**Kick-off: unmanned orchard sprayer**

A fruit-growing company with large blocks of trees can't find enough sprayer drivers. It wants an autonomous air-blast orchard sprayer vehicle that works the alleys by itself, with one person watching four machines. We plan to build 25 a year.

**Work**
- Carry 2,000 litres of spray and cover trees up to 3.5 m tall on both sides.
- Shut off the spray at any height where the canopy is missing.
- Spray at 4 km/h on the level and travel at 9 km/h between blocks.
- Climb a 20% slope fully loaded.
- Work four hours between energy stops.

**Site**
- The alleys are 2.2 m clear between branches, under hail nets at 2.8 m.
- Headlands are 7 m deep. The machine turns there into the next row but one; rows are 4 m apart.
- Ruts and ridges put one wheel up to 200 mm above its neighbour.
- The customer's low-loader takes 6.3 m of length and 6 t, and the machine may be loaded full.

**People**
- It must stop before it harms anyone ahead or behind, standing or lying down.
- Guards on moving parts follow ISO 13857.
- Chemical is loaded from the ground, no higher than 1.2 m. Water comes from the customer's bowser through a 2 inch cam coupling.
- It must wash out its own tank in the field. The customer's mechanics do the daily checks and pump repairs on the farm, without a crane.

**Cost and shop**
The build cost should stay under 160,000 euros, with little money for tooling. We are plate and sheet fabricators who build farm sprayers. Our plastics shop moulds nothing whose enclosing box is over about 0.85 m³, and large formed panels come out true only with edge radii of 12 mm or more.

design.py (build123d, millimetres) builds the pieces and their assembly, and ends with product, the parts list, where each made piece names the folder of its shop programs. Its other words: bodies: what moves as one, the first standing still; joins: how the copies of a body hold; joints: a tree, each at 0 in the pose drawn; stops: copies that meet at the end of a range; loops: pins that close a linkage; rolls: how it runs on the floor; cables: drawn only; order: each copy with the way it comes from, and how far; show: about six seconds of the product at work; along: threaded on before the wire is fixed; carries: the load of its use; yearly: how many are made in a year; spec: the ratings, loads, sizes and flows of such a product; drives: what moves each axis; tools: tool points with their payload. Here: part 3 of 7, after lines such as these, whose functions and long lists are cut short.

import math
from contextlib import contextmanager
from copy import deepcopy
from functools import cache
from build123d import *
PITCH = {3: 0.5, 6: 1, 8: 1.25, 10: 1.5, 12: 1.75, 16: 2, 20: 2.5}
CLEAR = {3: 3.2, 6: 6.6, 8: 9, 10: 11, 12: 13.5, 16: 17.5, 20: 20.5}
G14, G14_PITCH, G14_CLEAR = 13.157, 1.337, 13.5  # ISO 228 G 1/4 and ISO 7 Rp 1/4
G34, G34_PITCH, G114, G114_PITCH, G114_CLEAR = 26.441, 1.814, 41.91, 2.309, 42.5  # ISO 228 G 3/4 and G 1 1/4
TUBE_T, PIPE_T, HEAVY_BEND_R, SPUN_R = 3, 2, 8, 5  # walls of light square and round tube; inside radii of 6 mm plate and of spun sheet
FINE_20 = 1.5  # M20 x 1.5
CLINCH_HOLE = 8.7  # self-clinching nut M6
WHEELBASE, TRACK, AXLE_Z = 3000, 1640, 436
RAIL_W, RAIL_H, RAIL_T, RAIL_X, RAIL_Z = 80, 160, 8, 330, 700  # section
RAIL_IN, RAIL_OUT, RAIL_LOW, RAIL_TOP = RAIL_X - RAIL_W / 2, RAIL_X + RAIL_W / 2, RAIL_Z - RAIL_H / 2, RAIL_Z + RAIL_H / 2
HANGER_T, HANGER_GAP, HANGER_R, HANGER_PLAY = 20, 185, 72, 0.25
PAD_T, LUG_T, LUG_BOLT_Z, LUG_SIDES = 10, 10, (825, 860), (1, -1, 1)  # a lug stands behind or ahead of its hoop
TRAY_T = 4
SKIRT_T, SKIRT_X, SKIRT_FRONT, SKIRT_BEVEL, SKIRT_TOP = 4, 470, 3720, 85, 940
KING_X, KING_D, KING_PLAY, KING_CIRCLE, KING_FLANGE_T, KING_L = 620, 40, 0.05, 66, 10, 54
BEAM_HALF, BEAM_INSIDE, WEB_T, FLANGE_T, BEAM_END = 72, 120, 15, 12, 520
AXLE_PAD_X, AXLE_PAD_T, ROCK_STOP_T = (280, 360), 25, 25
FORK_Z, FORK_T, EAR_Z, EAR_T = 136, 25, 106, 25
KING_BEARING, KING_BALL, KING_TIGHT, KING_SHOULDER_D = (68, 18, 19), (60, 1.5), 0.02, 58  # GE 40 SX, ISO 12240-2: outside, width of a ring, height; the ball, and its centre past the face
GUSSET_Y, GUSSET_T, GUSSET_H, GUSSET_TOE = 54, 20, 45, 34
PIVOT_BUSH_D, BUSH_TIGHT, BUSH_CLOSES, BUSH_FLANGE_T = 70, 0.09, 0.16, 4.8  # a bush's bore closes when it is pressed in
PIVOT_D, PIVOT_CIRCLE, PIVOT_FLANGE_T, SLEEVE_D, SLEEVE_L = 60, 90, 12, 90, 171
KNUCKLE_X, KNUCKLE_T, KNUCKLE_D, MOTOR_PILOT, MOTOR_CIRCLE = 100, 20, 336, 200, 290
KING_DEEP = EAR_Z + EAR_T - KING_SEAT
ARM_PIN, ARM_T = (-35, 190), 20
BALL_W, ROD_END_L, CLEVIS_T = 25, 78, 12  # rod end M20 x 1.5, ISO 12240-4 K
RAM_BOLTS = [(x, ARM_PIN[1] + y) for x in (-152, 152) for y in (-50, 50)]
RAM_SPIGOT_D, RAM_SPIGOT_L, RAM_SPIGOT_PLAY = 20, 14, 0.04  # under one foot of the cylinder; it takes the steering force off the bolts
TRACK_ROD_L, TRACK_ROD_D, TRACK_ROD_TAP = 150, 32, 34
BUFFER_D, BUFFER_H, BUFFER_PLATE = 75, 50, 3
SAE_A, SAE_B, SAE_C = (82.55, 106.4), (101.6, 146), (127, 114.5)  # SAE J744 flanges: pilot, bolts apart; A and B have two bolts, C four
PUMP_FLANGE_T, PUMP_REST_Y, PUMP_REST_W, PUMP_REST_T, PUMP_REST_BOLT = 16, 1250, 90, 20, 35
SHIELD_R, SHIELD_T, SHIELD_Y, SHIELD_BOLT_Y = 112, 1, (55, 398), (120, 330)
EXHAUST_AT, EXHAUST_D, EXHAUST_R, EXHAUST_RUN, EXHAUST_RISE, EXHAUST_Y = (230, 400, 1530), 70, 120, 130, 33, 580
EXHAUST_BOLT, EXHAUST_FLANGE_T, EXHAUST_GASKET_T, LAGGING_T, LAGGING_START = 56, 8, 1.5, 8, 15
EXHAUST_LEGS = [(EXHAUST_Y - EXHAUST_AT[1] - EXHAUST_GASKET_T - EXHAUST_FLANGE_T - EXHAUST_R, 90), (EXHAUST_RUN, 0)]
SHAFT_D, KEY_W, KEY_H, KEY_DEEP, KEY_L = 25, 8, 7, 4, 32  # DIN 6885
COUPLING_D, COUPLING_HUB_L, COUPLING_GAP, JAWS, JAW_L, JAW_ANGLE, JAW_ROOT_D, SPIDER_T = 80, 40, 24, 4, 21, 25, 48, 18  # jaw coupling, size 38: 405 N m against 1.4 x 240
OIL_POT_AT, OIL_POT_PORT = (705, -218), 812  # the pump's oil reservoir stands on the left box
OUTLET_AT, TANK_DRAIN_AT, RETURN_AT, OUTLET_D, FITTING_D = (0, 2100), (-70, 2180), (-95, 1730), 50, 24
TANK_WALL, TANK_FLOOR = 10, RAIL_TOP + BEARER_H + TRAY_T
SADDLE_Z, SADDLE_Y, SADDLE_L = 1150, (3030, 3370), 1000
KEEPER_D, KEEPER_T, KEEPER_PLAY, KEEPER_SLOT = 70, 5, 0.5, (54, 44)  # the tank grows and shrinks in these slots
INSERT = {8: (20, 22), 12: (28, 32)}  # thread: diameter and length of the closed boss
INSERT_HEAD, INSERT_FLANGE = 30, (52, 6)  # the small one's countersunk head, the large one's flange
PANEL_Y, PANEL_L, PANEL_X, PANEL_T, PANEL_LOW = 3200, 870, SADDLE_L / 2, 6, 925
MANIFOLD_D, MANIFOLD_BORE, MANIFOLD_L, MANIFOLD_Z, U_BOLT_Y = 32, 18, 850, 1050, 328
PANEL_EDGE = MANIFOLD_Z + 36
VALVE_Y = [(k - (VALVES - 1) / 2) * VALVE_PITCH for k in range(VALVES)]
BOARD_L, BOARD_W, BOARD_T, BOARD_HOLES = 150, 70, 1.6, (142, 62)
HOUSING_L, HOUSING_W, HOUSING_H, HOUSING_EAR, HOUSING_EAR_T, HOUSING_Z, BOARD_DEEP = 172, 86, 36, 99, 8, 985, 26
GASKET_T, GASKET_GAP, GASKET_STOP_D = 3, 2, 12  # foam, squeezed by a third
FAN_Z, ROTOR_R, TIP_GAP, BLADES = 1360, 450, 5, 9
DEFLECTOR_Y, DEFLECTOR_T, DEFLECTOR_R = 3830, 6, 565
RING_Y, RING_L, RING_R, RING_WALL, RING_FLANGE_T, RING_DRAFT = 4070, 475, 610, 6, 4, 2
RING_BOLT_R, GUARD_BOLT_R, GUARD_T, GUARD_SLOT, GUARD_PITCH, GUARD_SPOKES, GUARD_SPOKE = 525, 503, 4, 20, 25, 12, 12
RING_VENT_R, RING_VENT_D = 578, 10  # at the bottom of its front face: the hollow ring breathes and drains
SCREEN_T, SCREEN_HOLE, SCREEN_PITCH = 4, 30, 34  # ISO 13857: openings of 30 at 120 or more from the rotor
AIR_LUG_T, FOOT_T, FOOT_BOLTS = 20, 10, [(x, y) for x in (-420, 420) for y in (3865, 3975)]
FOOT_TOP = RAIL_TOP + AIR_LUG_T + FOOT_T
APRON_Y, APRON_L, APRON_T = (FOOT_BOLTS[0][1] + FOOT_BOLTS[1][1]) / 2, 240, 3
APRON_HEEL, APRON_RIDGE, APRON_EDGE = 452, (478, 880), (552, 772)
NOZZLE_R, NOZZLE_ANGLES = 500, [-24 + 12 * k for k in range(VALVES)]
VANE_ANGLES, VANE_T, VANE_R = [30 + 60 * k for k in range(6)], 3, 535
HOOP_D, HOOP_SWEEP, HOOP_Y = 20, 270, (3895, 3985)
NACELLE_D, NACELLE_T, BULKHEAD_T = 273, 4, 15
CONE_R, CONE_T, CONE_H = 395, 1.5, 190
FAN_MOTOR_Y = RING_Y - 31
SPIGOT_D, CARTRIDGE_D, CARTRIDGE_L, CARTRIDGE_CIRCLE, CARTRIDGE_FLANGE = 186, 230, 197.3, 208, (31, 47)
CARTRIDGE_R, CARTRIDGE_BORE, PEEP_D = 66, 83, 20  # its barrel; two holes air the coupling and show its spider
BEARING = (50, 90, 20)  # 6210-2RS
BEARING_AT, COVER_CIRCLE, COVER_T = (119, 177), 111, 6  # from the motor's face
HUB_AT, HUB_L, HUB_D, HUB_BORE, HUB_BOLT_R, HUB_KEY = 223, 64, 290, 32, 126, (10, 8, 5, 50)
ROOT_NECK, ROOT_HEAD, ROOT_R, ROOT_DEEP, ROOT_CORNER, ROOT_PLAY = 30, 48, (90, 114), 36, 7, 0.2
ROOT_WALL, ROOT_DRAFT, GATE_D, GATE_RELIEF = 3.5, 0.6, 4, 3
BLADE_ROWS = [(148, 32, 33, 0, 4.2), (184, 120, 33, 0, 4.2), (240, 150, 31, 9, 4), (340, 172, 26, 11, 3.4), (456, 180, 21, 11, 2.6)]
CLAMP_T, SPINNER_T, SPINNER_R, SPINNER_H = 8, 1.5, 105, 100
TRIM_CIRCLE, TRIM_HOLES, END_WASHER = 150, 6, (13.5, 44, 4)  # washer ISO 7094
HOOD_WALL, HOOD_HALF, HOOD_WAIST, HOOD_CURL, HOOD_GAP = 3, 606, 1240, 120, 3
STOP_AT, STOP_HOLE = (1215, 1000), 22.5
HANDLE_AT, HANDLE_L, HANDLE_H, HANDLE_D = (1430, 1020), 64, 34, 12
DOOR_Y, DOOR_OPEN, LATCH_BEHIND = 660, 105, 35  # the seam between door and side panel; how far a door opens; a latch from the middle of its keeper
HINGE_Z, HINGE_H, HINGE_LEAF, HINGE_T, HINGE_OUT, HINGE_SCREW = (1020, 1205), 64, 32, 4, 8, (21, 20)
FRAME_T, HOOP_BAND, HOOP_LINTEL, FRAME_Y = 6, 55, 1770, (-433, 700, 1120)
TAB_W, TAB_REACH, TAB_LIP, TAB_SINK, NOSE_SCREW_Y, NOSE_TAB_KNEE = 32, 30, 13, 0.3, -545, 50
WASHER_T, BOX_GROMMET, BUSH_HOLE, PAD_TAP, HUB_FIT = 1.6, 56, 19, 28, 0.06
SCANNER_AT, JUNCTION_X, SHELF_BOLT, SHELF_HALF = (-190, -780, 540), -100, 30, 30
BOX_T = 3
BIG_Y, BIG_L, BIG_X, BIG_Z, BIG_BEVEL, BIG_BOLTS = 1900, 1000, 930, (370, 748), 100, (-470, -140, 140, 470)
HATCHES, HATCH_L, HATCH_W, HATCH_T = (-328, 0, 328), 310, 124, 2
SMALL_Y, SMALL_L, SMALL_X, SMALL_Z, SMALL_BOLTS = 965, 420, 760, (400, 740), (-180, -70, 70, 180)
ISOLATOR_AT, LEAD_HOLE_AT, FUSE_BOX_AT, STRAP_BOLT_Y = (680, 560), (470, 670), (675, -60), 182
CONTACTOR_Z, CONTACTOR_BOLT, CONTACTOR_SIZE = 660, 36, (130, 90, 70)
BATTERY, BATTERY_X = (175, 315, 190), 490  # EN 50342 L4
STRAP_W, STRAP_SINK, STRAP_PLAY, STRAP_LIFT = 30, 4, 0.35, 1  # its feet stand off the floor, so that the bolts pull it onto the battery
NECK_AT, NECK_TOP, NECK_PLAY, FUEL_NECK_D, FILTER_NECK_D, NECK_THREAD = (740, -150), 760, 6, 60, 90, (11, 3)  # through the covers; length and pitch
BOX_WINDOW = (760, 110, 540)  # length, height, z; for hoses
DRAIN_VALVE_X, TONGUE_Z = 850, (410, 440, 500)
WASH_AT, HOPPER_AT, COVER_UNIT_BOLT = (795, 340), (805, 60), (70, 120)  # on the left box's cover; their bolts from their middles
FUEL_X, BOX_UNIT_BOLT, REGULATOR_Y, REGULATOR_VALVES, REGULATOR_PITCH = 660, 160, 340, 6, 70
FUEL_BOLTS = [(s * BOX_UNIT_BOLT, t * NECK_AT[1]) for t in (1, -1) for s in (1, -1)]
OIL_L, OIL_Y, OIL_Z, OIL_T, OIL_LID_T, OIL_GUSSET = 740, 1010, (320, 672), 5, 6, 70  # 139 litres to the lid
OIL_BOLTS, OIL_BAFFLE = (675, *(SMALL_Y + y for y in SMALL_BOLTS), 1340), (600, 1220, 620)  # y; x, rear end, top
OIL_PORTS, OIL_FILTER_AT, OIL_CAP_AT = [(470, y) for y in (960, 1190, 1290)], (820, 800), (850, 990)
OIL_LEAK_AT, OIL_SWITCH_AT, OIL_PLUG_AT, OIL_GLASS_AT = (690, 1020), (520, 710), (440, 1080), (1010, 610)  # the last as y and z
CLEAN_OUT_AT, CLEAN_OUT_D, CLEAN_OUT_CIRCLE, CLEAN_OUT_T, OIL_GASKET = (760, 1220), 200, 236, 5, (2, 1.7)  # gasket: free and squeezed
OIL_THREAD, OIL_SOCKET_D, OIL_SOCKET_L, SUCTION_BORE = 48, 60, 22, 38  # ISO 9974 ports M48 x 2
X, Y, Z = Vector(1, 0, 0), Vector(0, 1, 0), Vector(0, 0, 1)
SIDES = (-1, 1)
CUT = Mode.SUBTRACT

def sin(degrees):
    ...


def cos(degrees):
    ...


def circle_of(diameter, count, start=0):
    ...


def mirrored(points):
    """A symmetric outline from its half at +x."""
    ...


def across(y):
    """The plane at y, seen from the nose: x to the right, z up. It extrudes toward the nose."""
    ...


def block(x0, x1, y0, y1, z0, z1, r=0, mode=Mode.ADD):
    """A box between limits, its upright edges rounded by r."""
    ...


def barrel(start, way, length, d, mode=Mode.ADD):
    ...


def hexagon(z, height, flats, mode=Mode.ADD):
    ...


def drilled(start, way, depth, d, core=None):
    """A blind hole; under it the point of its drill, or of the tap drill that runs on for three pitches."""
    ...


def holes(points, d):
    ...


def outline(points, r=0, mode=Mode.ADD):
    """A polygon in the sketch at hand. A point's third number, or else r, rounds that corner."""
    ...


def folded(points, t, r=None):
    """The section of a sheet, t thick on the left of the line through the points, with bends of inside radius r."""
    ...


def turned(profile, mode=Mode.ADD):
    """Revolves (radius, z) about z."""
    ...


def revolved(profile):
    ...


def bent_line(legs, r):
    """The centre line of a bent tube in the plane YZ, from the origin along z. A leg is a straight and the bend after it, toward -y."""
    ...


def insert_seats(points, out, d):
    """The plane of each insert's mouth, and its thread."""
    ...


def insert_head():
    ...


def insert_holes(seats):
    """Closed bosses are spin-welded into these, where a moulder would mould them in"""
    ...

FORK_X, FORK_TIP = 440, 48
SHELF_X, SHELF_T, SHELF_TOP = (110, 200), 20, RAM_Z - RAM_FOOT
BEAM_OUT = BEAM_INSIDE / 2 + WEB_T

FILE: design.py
def make_cylinder_shelf():
    with BuildPart() as shelf:
        with BuildSketch():
            half, far = (SHELF_X[1] - SHELF_X[0]) / 2, RAM_BOLTS[1][1] + 22
            outline(mirrored([(half, BEAM_OUT), (half, far, 15)]))
            holes([(0, y) for _, y in RAM_BOLTS[:2]], 12)
            holes([(0, ARM_PIN[1])], RAM_SPIGOT_D)
        extrude(amount=-SHELF_T)
    return shelf.part


def ring_profile(bore, outside, z0, z1, edge=1):
    """A sleeve's section with all four edges chamfered."""
    a, b = bore / 2, outside / 2
    return [(a + edge, z0), (b - edge, z0), (b, z0 + edge), (b, z1 - edge), (b - edge, z1), (a + edge, z1), (a, z1 - edge), (a, z0 + edge)]


def bush_profile(bore, outside, length, flange):
    """The flange stands on z = 0 and the bush hangs under it."""
    a, b, t = (bore + BUSH_CLOSES) / 2, (outside + BUSH_TIGHT) / 2, BUSH_FLANGE_T
    return [(a + 1, -length), (b - 1, -length), (b, 1 - length), (b, 0), (flange / 2, 0), (flange / 2, t), (a + 1, t), (a, t - 1), (a, 1 - length)]


def pin_profile(d, length, flange, t, stock=0):
    """The flange stands on z = 0 and the pin hangs under it, with a grinding relief between them."""
    r = (d - KING_PLAY) / 2 + stock
    return [(0, -length), (r - 1.5, -length), (r, 1.5 - length), (r, -3), (d / 2 - 0.7, -3, RELIEF_R), (d / 2 - 0.7, 0, RELIEF_R), (flange / 2, 0), (flange / 2, t - 1), (flange / 2 - 1, t), (0, t)]


KINGPIN = (KING_D, KING_L, KING_CIRCLE + 22, KING_FLANGE_T)
PIVOT_PIN = (PIVOT_D, HANGER_GAP + 2 * HANGER_T, PIVOT_CIRCLE + 26, PIVOT_FLANGE_T)
RELIEF_R = 0.5
GREASE_DEEP, NIPPLE_TAP = 51, 8  # to the cross hole, from the face that takes the nipple
PIVOT_BUSH = bush_profile(PIVOT_D, PIVOT_BUSH_D, 50, SLEEVE_D - 2)
PIVOT_SLEEVE = ring_profile(PIVOT_BUSH_D, SLEEVE_D, -SLEEVE_L / 2, SLEEVE_L / 2)
TRACK_ROD = [(10 - FINE_20 / 2, -TRACK_ROD_L / 2), *ring_profile(0, TRACK_ROD_D, -TRACK_ROD_L / 2, TRACK_ROD_L / 2)[1:5], (10 - FINE_20 / 2, TRACK_ROD_L / 2)]
PILLAR_LOW = RAIL_LOW - PAD_T - AXLE_Z - BEAM_HALF - AXLE_PAD_T
AXLE_PILLAR = [(0, -PILLAR_LOW), (24, -PILLAR_LOW), (25, 1 - PILLAR_LOW), (25, 0), (4.8, 0), (4.8, 3), (6, 3), (6, 15), (5, 16), (0, 16)]


def make_pivot_sleeve():
    return revolved(PIVOT_SLEEVE)


def make_pivot_bush():
    return revolved(PIVOT_BUSH)

def greased_pin(sizes, circle, count, start, bolt, ends):
    d, length, _, t = sizes
    with BuildPart() as pin:
        turned(pin_profile(*sizes))
        for x, y in circle_of(circle, count, start):
            barrel((x, y, 0), Z, t, CLEAR[bolt], CUT)
        for z, way in ((t, -Z), (-length, Z))[:ends]:
            barrel((0, 0, z), way, NIPPLE_TAP, 6, CUT)
            drilled((0, 0, z), way, GREASE_DEEP + 3, 5)
            barrel(Z * z + way * GREASE_DEEP, X, d, 4, CUT)
    return pin.part


def make_kingpin():
    return greased_pin(KINGPIN, KING_CIRCLE, 4, 45, 8, 1)


def make_pivot_pin():
    return greased_pin(PIVOT_PIN, PIVOT_CIRCLE, 3, 90, 10, 2)


def make_axle_pillar():
    """Locks the rear axle; a tommy bar turns its M12 stud. Shims under its shoulder take up the welds' tolerance"""
    with BuildPart() as pillar:
        turned(AXLE_PILLAR)
        barrel((-25, 0, -30), X, 50, 10, CUT)
    return pillar.part


def make_knuckle_plate():
    """The lobe at +y backs the gussets of the upper ear."""
    half, top = GUSSET_Y + GUSSET_T / 2 + 8, EAR_Z + EAR_T + GUSSET_H + 5
    with BuildPart() as plate:
        with BuildSketch():
            Circle(KNUCKLE_D / 2)
            outline(mirrored([(half + 50, EAR_Z), (half, top, 15)]))
            holes([(0, 0)], MOTOR_PILOT + 0.4)
            holes(circle_of(MOTOR_CIRCLE, 6, 30), 16)
        extrude(amount=KNUCKLE_T)
    return plate.part


def make_ear_gusset():
    """Two stand on the upper ear, which carries the wheel's load: 35 MPa at the plate when laden."""
    with BuildPart() as gusset:
        with BuildSketch(Plane.XZ):
            outline([(GUSSET_TOE, 0), (KNUCKLE_X, 0), (KNUCKLE_X, GUSSET_H), (KNUCKLE_X - 12, GUSSET_H, 10), (GUSSET_TOE, 4)])
        extrude(amount=GUSSET_T / 2, both=True)
    return gusset.part


def make_knuckle_ear():
    """An angular-contact spherical bearing is pressed in from +z against a shoulder. It takes thrust and side load together, and the two kingpins needn't be in line."""
    with BuildPart() as ear:
        with BuildSketch():
            half = [(KNUCKLE_X, 85), (GUSSET_TOE - 6, 72, 20), (-FORK_TIP * sin(32), FORK_TIP * cos(32))]
            outline([*half, *[(x, -y, *r) for x, y, *r in half[::-1]]])
            Circle(FORK_TIP)
            holes([(0, 0)], KING_SHOULDER_D)
        extrude(amount=EAR_T / 2, both=True)
        barrel((0, 0, EAR_T / 2), -Z, KING_DEEP, KING_BEARING[0] - KING_TIGHT, CUT)
    return ear.part


def make_steering_arm():
    """Two of them, welded on over a gauge of the ball's width, hold the rod end between them."""
    x, y = ARM_PIN
    with BuildPart() as arm:
        with BuildSketch():
            outline([(KNUCKLE_X, 104), (KNUCKLE_X, 158), (x + 30 * sin(24), y + 30 * cos(24)), (x - 30 * sin(45), y - 30 * cos(45)), (20, 104, 40)])
            with Locations(ARM_PIN):
                Circle(30)
            holes([ARM_PIN], CLEAR[20])
        extrude(amount=ARM_T / 2, both=True)
    return arm.part


def make_track_rod():
    """Tapped M20 x 1.5 at both ends."""
    with BuildPart() as rod:
        turned(TRACK_ROD)
        for s in SIDES:
            barrel((0, 0, s * TRACK_ROD_L / 2), Z * -s, TRACK_ROD_TAP, 20, CUT)
    return rod.part


# ---------------------------------------------------------------- engine bay

def make_exhaust_pipe():
    with BuildPart() as pipe:
        with BuildSketch():
            Circle(EXHAUST_D / 2)
            Circle(EXHAUST_D / 2 - PIPE_T, mode=CUT)
        sweep(path=bent_line(EXHAUST_LEGS, EXHAUST_R))
    return pipe.part


def oval_flange(d, apart, lobe):
    """A two-bolt flange's outline: a circle and a lobe round each bolt, joined by tangents."""
    a = math.degrees(math.acos((d - lobe) / apart))
    corner = [(d / 2 * cos(a), d / 2 * sin(a)), (apart / 2 + lobe / 2 * cos(a), lobe / 2 * sin(a))]
    outline(mirrored([*corner, *[(x, -y) for x, y in corner[::-1]]]))
    Circle(d / 2)
    with GridLocations(apart, 0, 2, 1):
        Circle(lobe / 2)


def exhaust_face(t):
    with BuildPart() as flange:
        with BuildSketch():
            oval_flange(EXHAUST_D + 26, 2 * EXHAUST_BOLT, 28)
            holes([(0, 0)], EXHAUST_D - 2 * PIPE_T)
            holes([(s * EXHAUST_BOLT, 0) for s in SIDES], CLEAR[8])
        extrude(amount=t)
    return flange.part


def make_exhaust_flange():
    return exhaust_face(EXHAUST_FLANGE_T)


def make_heat_shield():
    """Bright sheet round the top and sides of the exhaust filter; the cooling air sweeps both its faces."""
    r, (y0, y1) = SHIELD_R / cos(22.5), SHIELD_Y
    with BuildPart() as shield:
        with BuildSketch(across(y1)):
            folded([(r * cos(a), r * sin(a)) for a in (202.5 - 45 * k for k in range(6))], SHIELD_T, 2)
        extrude(amount=y1 - y0)
        for y in SHIELD_BOLT_Y:
            barrel((-r, y, 0), X, 2 * r, CLEAR[6], CUT)
    return shield.part


PUMP_REST_BOLTS = [(s * PUMP_REST_BOLT, PUMP_REST_Y) for s in SIDES]


def make_pump_rest():
    """Carries the tail of the pump stack on two more rubber mounts."""
    with BuildPart() as rest:
        with BuildSketch():
            RectangleRounded(2 * RAIL_OUT, PUMP_REST_W, 12)
            holes([(s * RAIL_X, 0) for s in SIDES], CLEAR[12])
            holes([(x, 0) for x, _ in PUMP_REST_BOLTS], CLEAR[10])
        extrude(amount=PUMP_REST_T)
    return rest.part


# ---------------------------------------------------------------- side boxes, at +x with y = 0 in their middle

def box_tray(out, low, inner_top, outer_top, length, t, bolts):
    with BuildSketch(across(length / 2 - t)) as section:
        folded([(RAIL_OUT, inner_top), (RAIL_OUT, low), (out, low), (out, outer_top)], t)
    extrude(section.sketch, amount=length - 2 * t)
    for y in bolts:
        barrel((RAIL_OUT, y, RAIL_Z), X, t, CLEAR[8], CUT)


BIG_KNEE = BIG_Z[1] - BIG_BEVEL
BEVEL_PLANE = Plane((BIG_X - BIG_BEVEL / 2, 0, BIG_Z[1] - BIG_BEVEL / 2), x_dir=Y, z_dir=(1, 0, 1))
HATCH_SCREWS = [(y + s * (HATCH_L / 2 - 16), 0) for y in HATCHES for s in SIDES]
BIG_SCREWS = [(x, s * (BIG_L / 2 - BOX_T - TAB_REACH)) for x in (570, 790) for s in SIDES]
SMALL_SCREWS = [(x, s * (SMALL_L / 2 - BOX_T - TAB_REACH)) for x in (540, 720) for s in SIDES]
FUSE_BOX_BOLTS = [(FUSE_BOX_AT[0], FUSE_BOX_AT[1] + s * 2 * SHELF_BOLT) for s in SIDES]
STRAP_BOLTS = [(BATTERY_X, s * STRAP_BOLT_Y) for s in SIDES]
REGULATOR_BOLTS, FILTER_BOLTS = [[(s * BOX_UNIT_BOLT, y) for s in SIDES] for y in (REGULATOR_Y, NECK_AT[1])]
WASH_BOLTS, HOPPER_BOLTS = [[(x, y + s * apart) for s in SIDES] for (x, y), apart in zip((WASH_AT, HOPPER_AT), COVER_UNIT_BOLT)]
DRAIN_VALVE_AT = (DRAIN_VALVE_X, BIG_Y - TANK_DRAIN_AT[1])  # in the right box
CONTACTOR_SCREWS = [(SMALL_X, s * CONTACTOR_BOLT, CONTACTOR_Z) for s in SIDES]


def make_big_tray():
    """The holes that a box doesn't use drain it; the large one takes the spout of the tank's drain valve."""
    with BuildPart() as tray:
        box_tray(BIG_X, BIG_Z[0], BIG_Z[1] - BOX_T, BIG_KNEE - 2 * BOX_T, BIG_L, BOX_T, BIG_BOLTS)
        for x, y in [*FUEL_BOLTS, *REGULATOR_BOLTS]:
            barrel((FUEL_X + x, y, BIG_Z[0]), Z, BOX_T, CLEAR[8], CUT)
        barrel((*DRAIN_VALVE_AT, BIG_Z[0]), Z, BOX_T, G114_CLEAR, CUT)
        with BuildSketch(Plane.YZ.offset(RAIL_OUT)):
            with Locations((0, BOX_WINDOW[2])):
                RectangleRounded(*BOX_WINDOW[:2], 30)
        extrude(amount=BOX_T, mode=CUT)
    return tray.part


HOSE_HOLE_AT = (RAIL_OUT + 50, RAIL_Z)


def make_big_end():
    """Its tongue stands against the pump deck and takes the box's overhang."""
    top, drop = BIG_Z[1] - BOX_T, BOX_T * math.sqrt(2)
    tongue = [(RAIL_OUT, TONGUE_Z[2]), (RAIL_IN, TONGUE_Z[1]), (RAIL_IN, TONGUE_Z[0]), (RAIL_OUT, TONGUE_Z[0])]
    with BuildPart() as end:
        with BuildSketch(Plane.XZ):
            outline([(RAIL_OUT, BIG_Z[0], 2 * BOX_T), (BIG_X, BIG_Z[0], 2 * BOX_T), (BIG_X, BIG_KNEE - drop), (BIG_X - BIG_BEVEL - drop + BOX_T, top, BOX_T), (RAIL_OUT, top), *tongue])
            holes([HOSE_HOLE_AT], BOX_GROMMET)  # for hoses and leads
        extrude(amount=BOX_T / 2, both=True)
    return end.part


def box_cover(neck, bolts=()):
    with BuildPart() as cover:
        with BuildSketch(across(BIG_L / 2)):
            folded([(BIG_X + 2, BIG_KNEE - 2), (BIG_X - BIG_BEVEL, BIG_Z[1]), (RAIL_OUT + 1, BIG_Z[1])], BOX_T)
        extrude(amount=BIG_L)
        for x, y in BIG_SCREWS:
            barrel((x, y, BIG_Z[1]), -Z, BOX_T, CLEAR[6], CUT)
        for (x, y), d in [(NECK_AT, neck + NECK_PLAY), *((at, CLEAR[8]) for at in bolts)]:
            barrel((x, y, BIG_Z[1]), -Z, BOX_T, d, CUT)
        with BuildSketch(BEVEL_PLANE):
            with Locations(*[(y, 0) for y in HATCHES]):
                RectangleRounded(HATCH_L - 70, HATCH_W - 32, 15)
            with Locations(*HATCH_SCREWS):
                Circle(CLINCH_HOLE / 2)
        extrude(amount=-BOX_T, mode=CUT)
    return cover.part


def make_big_cover():  # the suction filter's lid stands above it
    return box_cover(FILTER_NECK_D)


def make_fuel_cover():  # the diesel's filler, the induction hopper, the hand-wash tank and the pump's oil reservoir stand on it
    return box_cover(FUEL_NECK_D, [*WASH_BOLTS, *HOPPER_BOLTS, OIL_POT_AT])


def make_hatch():
    with BuildPart() as hatch:
        with BuildSketch():
            RectangleRounded(HATCH_L, HATCH_W, 8)
            holes([(y, 0) for y, _ in HATCH_SCREWS[2:4]], CLEAR[6])
        extrude(amount=HATCH_T)
    return hatch.part


def make_battery_tray():
    with BuildPart() as tray:
        box_tray(SMALL_X, SMALL_Z[0], SMALL_Z[1] - BOX_T, SMALL_Z[1] - BOX_T, SMALL_L, BOX_T, SMALL_BOLTS)
        for x, y in [*FUSE_BOX_BOLTS, *STRAP_BOLTS]:
            barrel((x, y, SMALL_Z[0]), Z, BOX_T, CLEAR[6], CUT)
        for at in CONTACTOR_SCREWS:
            barrel(at, -X, BOX_T, CLEAR[6], CUT)
    return tray.part


def make_battery_end():
    with BuildPart() as end:
        with BuildSketch(Plane.XZ):
            outline([(RAIL_OUT, SMALL_Z[0], 2 * BOX_T), (SMALL_X, SMALL_Z[0], 2 * BOX_T), (SMALL_X, SMALL_Z[1] - BOX_T), (RAIL_OUT, SMALL_Z[1] - BOX_T)])
            holes([ISOLATOR_AT], STOP_HOLE)
            holes([LEAD_HOLE_AT], BOX_GROMMET)
        extrude(amount=BOX_T / 2, both=True)
    return end.part


def make_battery_cover():
    with BuildPart() as cover:
        with BuildSketch(across(SMALL_L / 2)):
            folded([(SMALL_X + 2 * BOX_T + 1, SMALL_Z[1] - 30), (SMALL_X + 2 * BOX_T + 1, SMALL_Z[1]), (RAIL_OUT + 1, SMALL_Z[1])], BOX_T)
        extrude(amount=SMALL_L)
        for x, y in SMALL_SCREWS:
            barrel((x, y, SMALL_Z[1]), -Z, BOX_T, CLEAR[6], CUT)
    return cover.part


def make_battery_strap():
    half, high, foot = BATTERY[1] / 2 + STRAP_PLAY, BATTERY[2] - STRAP_SINK - STRAP_LIFT, STRAP_BOLT_Y + 14
    with BuildPart() as strap:
        with BuildSketch(Plane.YZ):
            folded([(-foot, 0), (-half, 0), (-half, high), (half, high), (half, 0), (foot, 0)], BOX_T)
        extrude(amount=STRAP_W / 2, both=True)
        for _, y in STRAP_BOLTS:
            barrel((0, y, 0), Z, BOX_T, CLEAR[6], CUT)
    return strap.part


OIL_TOP, OIL_FLOOR, OIL_HOLE = OIL_Z[1] + OIL_LID_T, OIL_Z[0] + OIL_T, OIL_SOCKET_D + 0.1
OIL_LID_PORTS = [*OIL_PORTS, OIL_FILTER_AT, OIL_CAP_AT, OIL_LEAK_AT, OIL_SWITCH_AT]
CLEAN_OUT_BOLTS = circle_of(CLEAN_OUT_CIRCLE, 8)


def make_oil_tray():
    with BuildPart() as tray:
        box_tray(BIG_X, OIL_Z[0], SMALL_Z[1], OIL_Z[1], OIL_L, OIL_T, [y - OIL_Y for y in OIL_BOLTS])
        barrel((OIL_PLUG_AT[0], OIL_PLUG_AT[1] - OIL_Y, OIL_Z[0]), Z, OIL_T, OIL_HOLE, CUT)
        barrel((BIG_X, OIL_GLASS_AT[0] - OIL_Y, OIL_GLASS_AT[1]), -X, OIL_T, OIL_HOLE, CUT)
    return tray.part


def make_oil_end():  # its gusset stiffens the wall that is bolted to the rail
    gusset = [(RAIL_OUT + OIL_GUSSET, OIL_Z[1]), (RAIL_OUT + OIL_GUSSET, OIL_TOP + 4), (RAIL_OUT + 2 * OIL_T, SMALL_Z[1]), (RAIL_OUT, SMALL_Z[1])]
    with BuildPart() as end:
        with BuildSketch(Plane.XZ):
            outline([(RAIL_OUT, OIL_Z[0], 2 * OIL_T), (BIG_X, OIL_Z[0], 2 * OIL_T), (BIG_X, OIL_Z[1]), *gusset])
        extrude(amount=OIL_T / 2, both=True)
    return end.part


def make_oil_baffle():  # the returning oil must go round its rear end to reach the suction tubes
    _, rear, top = OIL_BAFFLE
    with BuildPart() as baffle:
        with BuildSketch(Plane.YZ):
            outline([(OIL_T - OIL_L / 2, OIL_FLOOR), (rear - OIL_Y, OIL_FLOOR), (rear - OIL_Y, top, 20), (OIL_T - OIL_L / 2, top)])
        extrude(amount=BOX_T / 2, both=True)
    return baffle.part


def make_oil_lid():
    half = [(RAIL_OUT + OIL_T, OIL_L / 2 - OIL_T), (RAIL_OUT + OIL_GUSSET, OIL_L / 2 - OIL_T), (RAIL_OUT + OIL_GUSSET, OIL_L / 2), (BIG_X, OIL_L / 2, 4)]
    with BuildPart() as lid:
        with BuildSketch():
            outline([*half, *[(x, -y, *r) for x, y, *r in half[::-1]]])
            holes([(x, y - OIL_Y) for x, y in OIL_LID_PORTS], OIL_HOLE)
            with Locations((CLEAN_OUT_AT[0], CLEAN_OUT_AT[1] - OIL_Y)):
                Circle(CLEAN_OUT_D / 2, mode=CUT)
                holes(CLEAN_OUT_BOLTS, 6)
        extrude(amount=OIL_LID_T)
    return lid.part


def clean_out_face(t, bore=0):
    with BuildPart() as face:
        with BuildSketch():
            Circle(CLEAN_OUT_CIRCLE / 2 + 12)
            holes(CLEAN_OUT_BOLTS, CLEAR[6])
            if bore:
                holes([(0, 0)], bore)
        extrude(amount=t)
    return face.part


def make_cleaning_cover():
    return clean_out_face(CLEAN_OUT_T)


# ---------------------------------------------------------------- valve rows, at +x with y = 0 in their middle

U_BOLT_LEG = MANIFOLD_D / 2 + 3  # an M6 U-bolt's legs, from the tube's axis
MANIFOLD_TAP = 14
GLAND_X, GLAND_DEEP = (-45, 45), 12.5
BOSS_L = HOUSING_H - BOARD_DEEP


def make_valve_panel():
    with BuildPart() as panel:
        with BuildSketch(Plane.YZ):
            outline(mirrored([(PANEL_L / 2, PANEL_LOW), (PANEL_L / 2, PANEL_EDGE), (270, PANEL_EDGE), (225, SADDLE_Z - 4)]), 15)
            holes([(s * U_BOLT_Y, MANIFOLD_Z + t * U_BOLT_LEG) for s in SIDES for t in SIDES], CLEAR[6])
            holes([(s * HOUSING_EAR, HOUSING_Z) for s in SIDES], 6)
        extrude(amount=PANEL_T)
    return panel.part


def make_manifold():
    """Ten Rp 1/4 ports look down; its ends are ISO 9974 ports M20 x 1.5."""
    with BuildPart() as tube:
        barrel((0, -MANIFOLD_L / 2, 0), Y, MANIFOLD_L, MANIFOLD_D)
        barrel((0, -MANIFOLD_L / 2, 0), Y, MANIFOLD_L, MANIFOLD_BORE, CUT)
        for s in SIDES:
            drilled((0, s * MANIFOLD_L / 2, 0), Y * -s, MANIFOLD_TAP, 20, 20 - FINE_20)
        for y in VALVE_Y:
            barrel((0, y, 0), -Z, MANIFOLD_D, G14, CUT)
    return tube.part


def board_holes():
    return [(a * BOARD_HOLES[0] / 2, b * BOARD_HOLES[1] / 2) for a in SIDES for b in SIDES]


def housing_outline(hole):
    RectangleRounded(HOUSING_L, HOUSING_W, 8)
    SlotOverall(2 * HOUSING_EAR + 22, 22)
    holes([(s * HOUSING_EAR, 0) for s in SIDES], hole)


def make_driver_housing():  # open toward the panel at z = 0; its glands look along -y
    with BuildPart() as housing:
        with BuildSketch():
            housing_outline(CLEAR[6])
        extrude(amount=HOUSING_EAR_T)
        with BuildSketch():  # stops that set the gasket's squeeze
            with GridLocations(2 * HOUSING_EAR, 0, 2, 1):
                Circle(GASKET_STOP_D / 2)
                Circle(CLEAR[6] / 2, mode=CUT)
        extrude(amount=-GASKET_GAP)
        block(-HOUSING_L / 2, HOUSING_L / 2, -HOUSING_W / 2, HOUSING_W / 2, 0, HOUSING_H, 8)
        block(4 - HOUSING_L / 2, HOUSING_L / 2 - 4, 4 - HOUSING_W / 2, HOUSING_W / 2 - 4, 0, HOUSING_H - 3, 4, CUT)
        for x, y in board_holes():
            barrel((x, y, BOARD_DEEP), Z, BOSS_L, 8)
            barrel((x, y, BOARD_DEEP), Z, BOSS_L - 1.2, 2.3, CUT)
        for x in GLAND_X:
            barrel((x, -HOUSING_W / 2, GLAND_DEEP), Y, 4, 16.3, CUT)
    return housing.part


def make_driver_gasket():
    with BuildPart() as gasket:
        with BuildSketch():
            housing_outline(GASKET_STOP_D + 1)
            RectangleRounded(HOUSING_L - 10, HOUSING_W - 10, 4, mode=CUT)
        extrude(amount=GASKET_T)
    return gasket.part


def make_driver_board():
    with BuildPart() as board:
        with BuildSketch():
            Rectangle(BOARD_L, BOARD_W)
            holes(board_holes(), CLEAR[3])
        extrude(amount=BOARD_T)
    return board.part


# ---------------------------------------------------------------- air unit; z runs along the fan's axis toward the tail, and y points down

DEFLECTOR_BACK = DEFLECTOR_Y + DEFLECTOR_T
SCREEN_Y = RING_Y - SCREEN_T
OUTLET_W = SCREEN_Y - RING_FLANGE_T - DEFLECTOR_BACK
NACELLE_L = SCREEN_Y - BULKHEAD_T - DEFLECTOR_BACK
DUCT_R = ROTOR_R + TIP_GAP
AIR_FLOOR = FAN_Z - FOOT_TOP
NOZZLES = [(s * NOZZLE_R * cos(a), -NOZZLE_R * sin(a)) for s in SIDES for a in NOZZLE_ANGLES]


def make_air_foot():
    with BuildPart() as foot:
        with BuildSketch():
            outline(mirrored([(SKIRT_X, DEFLECTOR_Y - 12), (SKIRT_X, RING_Y)]), 20)
            holes(FOOT_BOLTS, CLEAR[16])
        extrude(amount=FOOT_T)
    return foot.part


def standing_disc(flank):
    """A disc whose sides drop straight to the foot plate; flank lists their lower corners as (x, height, radius)."""
    Circle(DEFLECTOR_R)
    outline(mirrored([(DEFLECTOR_R, 0), *((x, FAN_Z - z, r) for x, z, r in flank)]))
    outline(mirrored([(DEFLECTOR_R, AIR_FLOOR), (DEFLECTOR_R, DEFLECTOR_R + 1)]), mode=CUT)


def make_deflector():
    with BuildPart() as plate:
        with BuildSketch():
            standing_disc([(DEFLECTOR_R, APRON_RIDGE[1] + 20, 50), (SKIRT_X - 30, APRON_RIDGE[1] + 20, 30), (SKIRT_X - 30, FOOT_TOP, 0)])
            holes([(0, 0)], NACELLE_D - 30)
            holes(NOZZLES, G14_CLEAR)
            holes([(0, CONE_R - 60)], 10)  # drains and vents the cone
        extrude(amount=DEFLECTOR_T)
    return plate.part


def make_ring_flange():
    with BuildPart() as flange:
        with BuildSketch():
            standing_disc([(DEFLECTOR_R, FOOT_TOP, 80)])
            holes([(0, 0)], 2 * DUCT_R)
            holes(circle_of(2 * RING_BOLT_R, 6), CLEAR[8])
        extrude(amount=RING_FLANGE_T)
    return flange.part


def make_outlet_screen():  # keeps a hand in the outlet from the rotor; clamped under fan ring and bearing housing
    count = 2 * math.ceil(DUCT_R / SCREEN_PITCH)
    with BuildSketch() as duct:
        Circle(DUCT_R)
        Circle(NACELLE_D / 2 + 4, mode=CUT)
    cells = [duct.sketch & (at * Face.make_rect(SCREEN_HOLE, SCREEN_HOLE)) for at in GridLocations(SCREEN_PITCH, SCREEN_PITCH, count, count)]
    mesh = [opening for cell in cells if cell for opening in cell.faces() if opening.area > SCREEN_HOLE ** 2 / 5]
    with BuildPart() as screen:
        with BuildSketch():
            Circle(RING_BOLT_R + 16)
            holes([(0, 0)], SPIGOT_D + 1)
            holes(circle_of(CARTRIDGE_CIRCLE, 6, 30), CLEAR[10])
            holes(circle_of(2 * RING_BOLT_R, 6), CLEAR[8])
            add(mesh, mode=CUT)
        extrude(amount=SCREEN_T)
    return screen.part


def make_nacelle():
    with BuildPart() as tube:
        with BuildSketch():
            Circle(NACELLE_D / 2)
            Circle(NACELLE_D / 2 - NACELLE_T, mode=CUT)
        extrude(amount=NACELLE_L)
    return tube.part


def make_nacelle_ring():
    with BuildPart() as ring:
        with BuildSketch():
            Circle(NACELLE_D / 2 + 4)
            holes([(0, 0)], SPIGOT_D + 0.4)
            holes(circle_of(CARTRIDGE_CIRCLE, 6, 30), 10)
        extrude(amount=BULKHEAD_T)
    return ring.part


def make_vane():
    """x is the radius and y runs from the deflector; its inner edge follows the cone."""
    with BuildPart() as vane:
        with BuildSketch():
            outline([(CONE_R + 12, 0), (VANE_R, 0), (VANE_R, OUTLET_W), (NACELLE_D / 2 + 14, OUTLET_W), (NACELLE_D / 2, NACELLE_L - 6),
                     (NACELLE_D / 2, CONE_H + 10), (NACELLE_D / 2 + 16, CONE_H)])
        extrude(amount=VANE_T / 2, both=True)
    return vane.part


# mandrels, from the clamped face outward
CONE = [(NACELLE_D / 2 + 0.05, 0), (NACELLE_D / 2 + 8, 0), (CONE_R, CONE_H)]
SPINNER = [(0, 0), (45, 0), (SPINNER_R - 4, SPINNER_H * 0.55), (SPINNER_R, SPINNER_H), (HUB_D / 2, SPINNER_H)]


def make_air_cone():
    """Turns the air outward. Its small end lies at z = 0."""
    with BuildPart() as cone:
        with BuildSketch(Plane.XZ):
            folded(CONE[::-1], CONE_T, SPUN_R)
        revolve(axis=Axis.Z)
    return cone.part


def make_guard_hoop():
    with BuildPart() as hoop_tube:
        with BuildSketch(Plane.XZ):
            with Locations((VANE_R + HOOP_D / 2, 0)):
                Circle(HOOP_D / 2)
                Circle(HOOP_D / 2 - PIPE_T, mode=CUT)
        revolve(axis=Axis.Z, revolution_arc=HOOP_SWEEP)
    return hoop_tube.part


def make_apron():
    """A steep, ridged cap at each foot of the outlet, which sheds the drips."""
    with BuildPart() as apron:
        with BuildSketch(across(APRON_L / 2)):
            folded([(SKIRT_X - 76, FOOT_TOP), (APRON_HEEL, FOOT_TOP), APRON_RIDGE, APRON_EDGE, (APRON_EDGE[0], APRON_EDGE[1] - 24)], APRON_T)
        extrude(amount=APRON_L)
        for x, y in FOOT_BOLTS[2:]:
            barrel((x, y - APRON_Y, FOOT_TOP), Z, APRON_T, CLEAR[16], CUT)
        for s in SIDES:  # clears the deflector
            block(SKIRT_X - 90, SKIRT_X - 28, s * (APRON_Y - DEFLECTOR_BACK - 6), s * APRON_L, FOOT_TOP, FOOT_TOP + APRON_T, 6, CUT)
    return apron.part


RING_HEEL = 20
BLADE_TIP_Z = FAN_MOTOR_Y - RING_Y + HUB_AT + HUB_L - ROOT_DEEP / 2 - BLADE_ROWS[-1][1] / 2 * sin(BLADE_ROWS[-1][2])
RING_BORE = [DUCT_R + (z - BLADE_TIP_Z) * math.tan(math.radians(RING_DRAFT)) for z in (0, RING_L)]
RING_SECTION = [(RING_BORE[0], 0, RING_HEEL), (RING_R, 0, RING_HEEL), (RING_R - 6, RING_L - 75, 200), (GUARD_BOLT_R + 28, RING_L, 40), (RING_BORE[1], RING_L, 30)]
RING_INSERTS = insert_seats([(*p, 0) for p in circle_of(2 * RING_BOLT_R, 6)], -Z, 8) + insert_seats([(*p, RING_L) for p in circle_of(2 * GUARD_BOLT_R, 6)], Z, 8)


@cache
def ring_body(inset):
    """A duct with a bell mouth, and a full shoulder outside."""
    with BuildPart() as body:
        with BuildSketch(Plane.XZ):
            outline(RING_SECTION)
            if inset:
                offset(amount=-inset)
        revolve(axis=Axis.Z)
    return body.part


def make_fan_ring():
    """It cools on a sizing fixture, which holds its bore to 1 mm."""
    with BuildPart() as ring:
        add(ring_body(0))
        add(ring_body(RING_WALL), mode=CUT)
        insert_holes(RING_INSERTS)
        barrel((0, RING_VENT_R, 0), Z, 2 * RING_WALL, RING_VENT_D, CUT)
    return ring.part


def make_fan_guard():
    half = 180 / GUARD_SPOKES
    apex = GUARD_SPOKE / 2 / sin(half)
    with BuildSketch() as sector:
        for r in range(480, 120, -GUARD_PITCH):
            Circle(r)
            Circle(r - GUARD_SLOT, mode=CUT)
        outline([(apex, 0), *[(apex + 600 * cos(half), s * 600 * sin(half)) for s in SIDES]], mode=Mode.INTERSECT)
    with BuildPart() as guard:
        with BuildSketch():
            Circle(GUARD_BOLT_R + 16)
            holes(circle_of(2 * GUARD_BOLT_R, 6), CLEAR[8])
            with PolarLocations(0, GUARD_SPOKES, half):
                add(sector.sketch, mode=CUT)
        extrude(amount=GUARD_T)
    return guard.part


# from the motor's face
CARTRIDGE = [(SAE_B[0] / 2 + 1, 0), (SPIGOT_D / 2 - 1, 0), (SPIGOT_D / 2, 1), (SPIGOT_D / 2, CARTRIDGE_FLANGE[0]), (CARTRIDGE_D / 2, CARTRIDGE_FLANGE[0]),
             (CARTRIDGE_D / 2, CARTRIDGE_FLANGE[1]), (CARTRIDGE_R + 3, CARTRIDGE_FLANGE[1]), (CARTRIDGE_R, CARTRIDGE_FLANGE[1] + 3), (CARTRIDGE_R, CARTRIDGE_L),
             (BEARING[1] / 2 + 1, CARTRIDGE_L), (BEARING[1] / 2, CARTRIDGE_L - 1), (BEARING[1] / 2, BEARING_AT[0]), (CARTRIDGE_BORE / 2, BEARING_AT[0]), (CARTRIDGE_BORE / 2, 12),
             (SAE_B[0] / 2, 12), (SAE_B[0] / 2, 1)]
MOTOR_SHAFT_L = 50
SHAFT_START = MOTOR_SHAFT_L + COUPLING_GAP
SHAFT_END = HUB_AT + HUB_L + CLAMP_T - 1
SLIDE_FIT, BEARING_FIT, SHAFT_TAP = 0.02, 0.01, 28
FAN_SHAFT = [(0, SHAFT_START), ((SHAFT_D - SLIDE_FIT) / 2 - 1, SHAFT_START), ((SHAFT_D - SLIDE_FIT) / 2, SHAFT_START + 1), ((SHAFT_D - SLIDE_FIT) / 2, BEARING_AT[0] - 2),
             (BEARING[0] / 2 - 1, BEARING_AT[0] - 2), ((BEARING[0] + BEARING_FIT) / 2, BEARING_AT[0] - 1), ((BEARING[0] + BEARING_FIT) / 2, BEARING_AT[0] + BEARING[2]),
             (BEARING[0] / 2 + 3.5, BEARING_AT[0] + BEARING[2]), (BEARING[0] / 2 + 3.5, BEARING_AT[1]), ((BEARING[0] + BEARING_FIT) / 2, BEARING_AT[1]), ((BEARING[0] + BEARING_FIT) / 2, HUB_AT - 1),
             (BEARING[0] / 2 - 0.5, HUB_AT), ((HUB_BORE - HUB_FIT) / 2, HUB_AT), ((HUB_BORE - HUB_FIT) / 2, SHAFT_END - 1), (HUB_BORE / 2 - 1, SHAFT_END), (0, SHAFT_END)]
KEY_AT = (MOTOR_SHAFT_L - KEY_L / 2 - 2, SHAFT_START + KEY_L / 2 + 2, HUB_AT + HUB_L / 2)  # motor, shaft, hub
HUB = ring_profile(HUB_BORE, HUB_D, 0, HUB_L)
HUB_BOLTS = circle_of(2 * HUB_BOLT_R, BLADES, 180 / BLADES)


def keyway(at, d, width, deep, length):
    """A closed keyway at +x of a shaft along z."""
    with BuildSketch(Plane.YZ.offset(d / 2 - deep)) as slot:
        with Locations((0, at)):
            SlotOverall(length, width, rotation=90)
    extrude(slot.sketch, amount=deep, mode=CUT)

def make_bearing_housing():  # SAE B face
    with BuildPart() as housing:
        turned(CARTRIDGE)
        for x, y in circle_of(CARTRIDGE_CIRCLE, 6, 30):
            barrel((x, y, CARTRIDGE_FLANGE[0]), Z, CARTRIDGE_FLANGE[1] - CARTRIDGE_FLANGE[0], CLEAR[10], CUT)
        for s in SIDES:
            drilled((s * SAE_B[1] / 2, 0, 0), Z, PAD_TAP, 12, 12 - PITCH[12] - 0.05)
            barrel((0, 0, SHAFT_START - COUPLING_GAP / 2), Y * s, CARTRIDGE_R, PEEP_D, CUT)
        for x, y in circle_of(COVER_CIRCLE, 4, 45):
            drilled((x, y, CARTRIDGE_L), -Z, 16, 6, 6 - PITCH[6])
    return housing.part


def make_bearing_cover():
    with BuildPart() as cover:
        with BuildSketch():
            Circle(CARTRIDGE_R)
            holes([(0, 0)], BEARING[1] - 10)
            holes(circle_of(COVER_CIRCLE, 4, 45), CLEAR[6])
        extrude(amount=COVER_T)
    return cover.part


def make_fan_shaft():
    with BuildPart() as shaft:
        turned(FAN_SHAFT)
        keyway(KEY_AT[1], SHAFT_D, KEY_W, KEY_DEEP, KEY_L)
        keyway(KEY_AT[2], HUB_BORE, HUB_KEY[0], HUB_KEY[2], HUB_KEY[3])
        drilled((0, 0, SHAFT_END), -Z, SHAFT_TAP, 12, 12 - PITCH[12] - 0.05)
    return shaft.part


def root_outline(play, reach):
    """A blade's T-shaped root, pointing along x."""
    (r0, r1), head, neck = ROOT_R, ROOT_HEAD / 2 - play, ROOT_NECK / 2 - play
    half = [(reach, neck, ROOT_CORNER * bool(play)), (r1 - play, neck, 1.5 + play), (r1 - play, head, ROOT_CORNER - play), (r0 + play, head, ROOT_CORNER - play)]
    relief = [] if play else [(r0, GATE_D + 4, 0), (r0 - GATE_RELIEF, 0, ROOT_CORNER), (r0, -GATE_D - 4, 0)]  # in the hub, for the gate's vestige
    outline([*half, *relief, *[(x, -y, r) for x, y, r in half[::-1]]])


def make_fan_hub():
    with BuildPart() as hub:
        turned(HUB)
        block(0, HUB_BORE / 2 + HUB_KEY[1] - HUB_KEY[2] + 0.3, -HUB_KEY[0] / 2, HUB_KEY[0] / 2, 0, HUB_L, mode=CUT)
        with BuildSketch() as root:
            root_outline(0, HUB_D / 2 + 10)
        with BuildSketch(Plane.XY.offset(HUB_L)):
            with PolarLocations(0, BLADES):
                add(root.sketch)
        extrude(amount=-ROOT_DEEP, mode=CUT)
        for x, y in HUB_BOLTS:
            drilled((x, y, HUB_L), -Z, 18, 8, 8 - PITCH[8] + 0.05)
    return hub.part


BLADE_PARTING = Plane((0, 0, 0), x_dir=X, z_dir=(0, -sin(BLADE_ROWS[0][2]), cos(BLADE_ROWS[0][2])))


def camber_line(chord, pitch, camber, lift=0, short=0):
    """Three points of a blade's section, as (y, z)."""
    half, slope = chord / 2 * cos(pitch) - short, sin(pitch) / cos(pitch)
    return [(-half, lift - half * slope), (0, lift + camber), (half, lift + half * slope)]


def through(points, camber):
    return ThreePointArc(*points) if camber else Line(points[0], points[-1])


def make_fan_blade():
    """Points along x; z = 0 lies in the middle of its root, which is cored from both sides down to the blade's own wall."""
    with BuildPart() as blade:
        for radius, chord, pitch, camber, wall in BLADE_ROWS:
            with BuildSketch(Plane.YZ.offset(radius)):
                with BuildLine():
                    back, face = [camber_line(chord, pitch, camber, s * wall / 2 / cos(pitch), 1.5) for s in SIDES]
                    through(back, camber), through(face, camber)
                    for end in (0, -1):
                        Polyline(back[end], camber_line(chord, pitch, camber)[end], face[end])
                make_face()
        loft(ruled=True)
        barrel((0, 0, -100), Z, 200, 2 * ROTOR_R, Mode.INTERSECT)
        with BuildSketch() as rim:
            root_outline(ROOT_PLAY, BLADE_ROWS[1][0] - 4)
        with BuildSketch() as room:
            offset(rim.sketch, amount=-ROOT_WALL)
        for s, keep in ((1, Keep.TOP), (-1, Keep.BOTTOM)):
            with BuildPart():
                extrude(Pos(0, 0, -s * ROOT_DEEP / 2) * rim.face(), amount=ROOT_DEEP, dir=Z * s, taper=ROOT_DRAFT)
                split(bisect_by=BLADE_PARTING, keep=keep)
                with BuildPart(mode=CUT) as core:
                    extrude(Pos(0, 0, s * ROOT_DEEP / 2) * room.face(), amount=ROOT_DEEP, dir=Z * -s, taper=ROOT_DRAFT)
                    split(bisect_by=BLADE_PARTING.offset(s * BLADE_ROWS[0][4] / 2), keep=keep)
                    fillet(core.faces().filter_by(BLADE_PARTING).edges(), ROOT_WALL / 2)
        start, *_, wall = BLADE_ROWS[0]
        at_foot = lambda p: p.X > start + 5 and abs(abs(BLADE_PARTING.to_local_coords(p).Z) - wall / 2) < 0.1 and rim.wire().distance_to((p.X, p.Y, 0)) < 1
        fillet([edge for edge in blade.edges() if at_foot(edge @ 0.5)], ROOT_WALL / 2)  # where the root stands on the blade
        barrel((ROOT_R[0] + ROOT_PLAY, 0, 0), X, 2, GATE_D)  # pad of the gate
    return blade.part


def make_clamp_disc():  # centred on the shaft's end; screws in its trim holes balance the rotor
    with BuildPart() as disc:
        with BuildSketch():
            Circle(HUB_D / 2)
            holes([(0, 0)], HUB_BORE)
            holes(HUB_BOLTS, CLEAR[8])
            holes(circle_of(TRIM_CIRCLE, TRIM_HOLES), 6)
        extrude(amount=CLAMP_T)
    return disc.part


def make_spinner():  # its nose lies at z = 0
    with BuildPart() as spinner:
        with BuildSketch(Plane.XZ):
            folded(SPINNER[::-1], SPINNER_T, SPUN_R)
        revolve(axis=Axis.Z)
        for x, y in HUB_BOLTS:
            barrel((x, y, SPINNER_H), -Z, SPINNER_T, CLEAR[8], CUT)
    return spinner.part


# ---------------------------------------------------------------- bought fasteners; a screw's origin lies under its head

FLANGE_HEAD = {6: (10, 6.6, 14.2), 8: (13, 8.1, 18), 10: (15, 9.2, 22.3), 12: (16, 11.5, 26.6), 16: (21, 14.4, 35), 18: (27, 18, 38)}  # flats, height, flange
NUT_H = {6: 6, 18: 18}


def shank(d, length):
    turned([(0, 0), (0, -length), (d / 2 - 0.6, -length), (d / 2, 0.6 - length), (d / 2, 0)])


def flange_head(d, height):
    flats, _, flange = FLANGE_HEAD[d]
    hexagon(0, height, flats)
    turned([(0, 0), (flange / 2, 0), (flange / 2, 0.15 * d), (flats / 2 - 0.2, 0.15 * d + 0.22 * (flange - flats)), (0, 0.15 * d + 0.22 * (flange - flats))])


def flange_bolt(d, length):
    with BuildPart() as bolt:
        flange_head(d, FLANGE_HEAD[d][1])
        shank(d, length)
    return bolt.part


def flange_nut(d):
    with BuildPart() as nut:
        flange_head(d, NUT_H[d])
        barrel((0, 0, 0), Z, NUT_H[d], d, CUT)
    return nut.part


def plain_nut(d, flats, height, collar=0):
    with BuildPart() as nut:
        hexagon(0, height, flats)
        barrel((0, 0, 0), Z, height + collar, flats - 2)
        barrel((0, 0, 0), Z, height + collar, d, CUT)
    return nut.part


def round_screw(d, length, head, height, socket, top):
    with BuildPart() as screw:
        turned([(0, 0), (head / 2, 0), (head / 2, 0.3 * height), (top / 2, height), (0, height)])
        hexagon(0.4 * height, height, socket, CUT)
        shank(d, length)
    return screw.part


def button_screw(length):
    return round_screw(6, length, 10.5, 3.3, 4, 6)


def joint_bolt(length):
    with BuildPart() as bolt:
        hexagon(0, 12.5, 30)
        shank(20, length)
    return bolt.part


def make_set_screw():
    with BuildPart() as screw:
        shank(8, 10)
        hexagon(-4, 4, 4, CUT)
    return screw.part


def make_wing_screw():
    with BuildPart() as screw:
        shank(6, 12)
        turned([(0, 0), (6.5, 0), (5, 8), (0, 8)])
        with BuildSketch(Plane.XZ):
            outline(mirrored([(4, 2), (16, 8, 3), (16, 16, 4), (8, 16, 3), (3, 7)]))
        extrude(amount=1.25, both=True)
    return screw.part


def hinge_leaf(way):
    """Half of a torque hinge about z, on a face at -x. The fixed leaf lies at +y; it has the outer knuckles, the pin and the stop."""
    half, face, knuckle = HINGE_H / 2, HINGE_T - HINGE_OUT, HINGE_H / 4
    with BuildPart() as leaf:
        block(-HINGE_OUT, face, way * 7.5, way * HINGE_LEAF, -half, half)
        for z0, z1 in [(-half, -knuckle), (knuckle, half)] if way > 0 else [(0.05 - knuckle, knuckle - 0.05)]:
            block(-HINGE_OUT, face, 0, way * 8, z0, z1)
            barrel((0, 0, z0), Z, z1 - z0, 13)
        barrel((0, 0, -half), Z, HINGE_H, 6 if way > 0 else 6.05, Mode.ADD if way > 0 else CUT)
        if way > 0:
            near, far = [(face * cos(DOOR_OPEN) + r * sin(DOOR_OPEN), face * sin(DOOR_OPEN) - r * cos(DOOR_OPEN)) for r in (9, 15)]
            with BuildSketch():
                outline([near, far, (far[0], 6), (face, 16), (face, 8), (5, 6)])
            extrude(amount=10, both=True)
        for s in SIDES:
            barrel((-HINGE_OUT, way * HINGE_SCREW[0], s * HINGE_SCREW[1]), X, HINGE_T, CLEAR[6], CUT)
    return leaf.part


LATCH_DEEP, LATCH_CAM_T, LATCH_SQUARE = HOOD_WALL + TAB_SINK + FRAME_T, 4, 8


def make_latch_case():
    """Its flange lies on the door, at z = 0. A notch in its rim gives the spindle a quarter turn."""
    with BuildPart() as case:
        turned([(6.05, -LATCH_DEEP), (11, -LATCH_DEEP), (11, 0), (14, 0), (14, 2), (12, 4), (9.05, 4), (9.05, 0), (6.05, 0)])
        block(-1.5, 10.6, -1.5, 10.6, 0, 2, mode=CUT)
    return case.part


def make_latch_spindle():
    """A key turns it, as the doors are guards."""
    with BuildPart() as spindle:
        turned([(0, -LATCH_DEEP), (6, -LATCH_DEEP), (6, 0), (9, 0), (9, 4), (0, 4)])
        block(0, 10.4, -1.5, 1.5, 0, 1.9)
        block(-LATCH_SQUARE / 2, LATCH_SQUARE / 2, -LATCH_SQUARE / 2, LATCH_SQUARE / 2, -LATCH_DEEP - LATCH_CAM_T, -LATCH_DEEP)
        hexagon(-2, 6, 8, CUT)
    return spindle.part


def make_latch_cam():
    with BuildPart() as cam:
        with BuildSketch(Plane.XY.offset(-LATCH_DEEP)):
            with Locations((LATCH_BEHIND / 2 - 5, 0)):
                SlotOverall(LATCH_BEHIND + 10, 20)
            Rectangle(LATCH_SQUARE, LATCH_SQUARE, mode=CUT)
        extrude(amount=-LATCH_CAM_T)
    return cam.part


def make_panel_handle():
    """A bow on two feet at z = 0, along y."""
    r, foot = HANDLE_D, Plane.XY.shift_origin((0, HANDLE_L / 2, 0))
    with BuildPart() as handle:
        with BuildSketch(foot):
            Circle(HANDLE_D / 2)
        sweep(path=foot.from_local_coords(bent_line([(HANDLE_H - r, 90), (HANDLE_L - 2 * r, 90), (HANDLE_H - r, 0)], r)))
        for s in SIDES:
            barrel((0, s * HANDLE_L / 2, 0), Z, 12, 6, CUT)
    return handle.part


def make_clinch_nut():
    return revolved([(3, -0.9), (CLINCH_HOLE / 2, -0.9), (CLINCH_HOLE / 2, 0), (5.5, 0), (5.5, 4), (3, 4)])


def insert(d):
    """The small one's head is sunk into the outside of a wall; the large one's flange lies on the inside of the tank's floor."""
    boss, length = INSERT[d]
    with BuildPart() as closed:
        barrel((0, 0, 0), -Z, length, boss)
        if d == 8:
            add(insert_head())
        else:
            barrel((0, 0, -KEEPER_PLAY - TRAY_T - TANK_WALL), -Z, INSERT_FLANGE[1], INSERT_FLANGE[0])
        barrel((0, 0, 0), -Z, length - 4, d, CUT)
    return closed.part


U_BOLT_L = MANIFOLD_D / 2 + PANEL_T + 12


def make_u_bolt():
    """Its bow lies round the origin, and its legs point to -z."""
    with BuildPart() as bolt:
        with BuildSketch():
            with Locations((U_BOLT_LEG, 0)):
                Circle(3)
        revolve(axis=Axis((0, 0, 0), -Y), revolution_arc=180)
        for s in SIDES:
            barrel((s * U_BOLT_LEG, 0, 0), -Z, U_BOLT_L, 6)
    return bolt.part


def parallel_key(width, height, length):
    with BuildPart() as key:
        with BuildSketch():
            SlotOverall(length, width)
        extrude(amount=height)
    return key.part


def make_grease_nipple():
    with BuildPart() as nipple:
        hexagon(0, 3, 7)
        turned([(0, -5.5), (3, -5.5), (3, 3), (2.45, 4.4), (2.45, 5.8), (3.25, 6.8), (3.25, 7.9), (1.6, 10.5), (0, 10.5)])
        barrel((0, 0, -5.5), Z, 8, 2.5, CUT)
    return nipple.part


def make_gland():
    with BuildPart() as gland:
        turned([(0, -8), (8, -8), (8, 0), (7.6, 0), (7.6, 5.5), (10.6, 7), (10.6, 19), (7.6, 25), (0, 25)])
        hexagon(0, 3.5, 19)
        barrel((0, 0, -8), Z, 33, 10, CUT)
    return gland.part


# ---------------------------------------------------------------- bought running gear

ROD_END_BALL = 34.93


def make_rod_end_body():
    """The ball's bore runs along y, and the stud points to -z."""
    with BuildPart() as body:
        barrel((0, -9, 0), Y, 18, 50)
        turned([(0, -21), (11.6, -21), (11.2, -26.5), (10, -31), (10, 1.5 - ROD_END_L), (9, -ROD_END_L), (0, -ROD_END_L)])
        Sphere(ROD_END_BALL / 2 + 0.03, rotation=(90, 0, 0), mode=CUT)
    return body.part


def make_rod_end_ball():
    with BuildPart() as ball:
        Sphere(ROD_END_BALL / 2, rotation=(90, 0, 0))
        Box(ROD_END_BALL, BALL_W, ROD_END_BALL, mode=Mode.INTERSECT)
        barrel((0, -BALL_W, 0), Y, 2 * BALL_W, 20, CUT)
    return ball.part


def king_ring(inner):
    """A ring of an angular-contact spherical plain bearing. The outer one stands on z = 0, and the inner one is pressed into it from +z."""
    (outside, width, height), (ball, past) = KING_BEARING, KING_BALL
    with BuildPart() as ring:
        if inner:
            with Locations((0, 0, height + past)):
                Sphere(ball / 2)
            barrel((0, 0, height), -Z, width, outside, Mode.INTERSECT)
            barrel((0, 0, 0), Z, height, KING_D, CUT)
        else:
            turned(ring_profile(KING_D + 6, outside, 0, width))
            with Locations((0, 0, height + past)):
                Sphere(ball / 2 + 0.03, mode=CUT)
    return ring.part


def make_buffer_foot():
    with BuildPart() as plate:
        barrel((0, 0, 0), Z, BUFFER_PLATE, BUFFER_D - 0.6)
        shank(12, 37)
    return plate.part


def make_buffer_rubber():
    with BuildPart() as rubber:
        barrel((0, 0, BUFFER_PLATE), Z, BUFFER_H - 2 * BUFFER_PLATE, BUFFER_D)
        barrel((0, 0, BUFFER_H), -Z, 13.02, 18.76, CUT)
    return rubber.part


def make_buffer_top():
    with BuildPart() as plate:
        barrel((0, 0, BUFFER_H), -Z, BUFFER_PLATE, BUFFER_D - 0.6)
        barrel((0, 0, BUFFER_H), -Z, 13, 18.72)
        barrel((0, 0, BUFFER_H), -Z, 12, 12, CUT)
    return plate.part


RAM_ROD, RAM_BORE, RAM_PISTON, RAM_FOOT_T, RAM_HEAD = 32, 55, 40, 20, 35
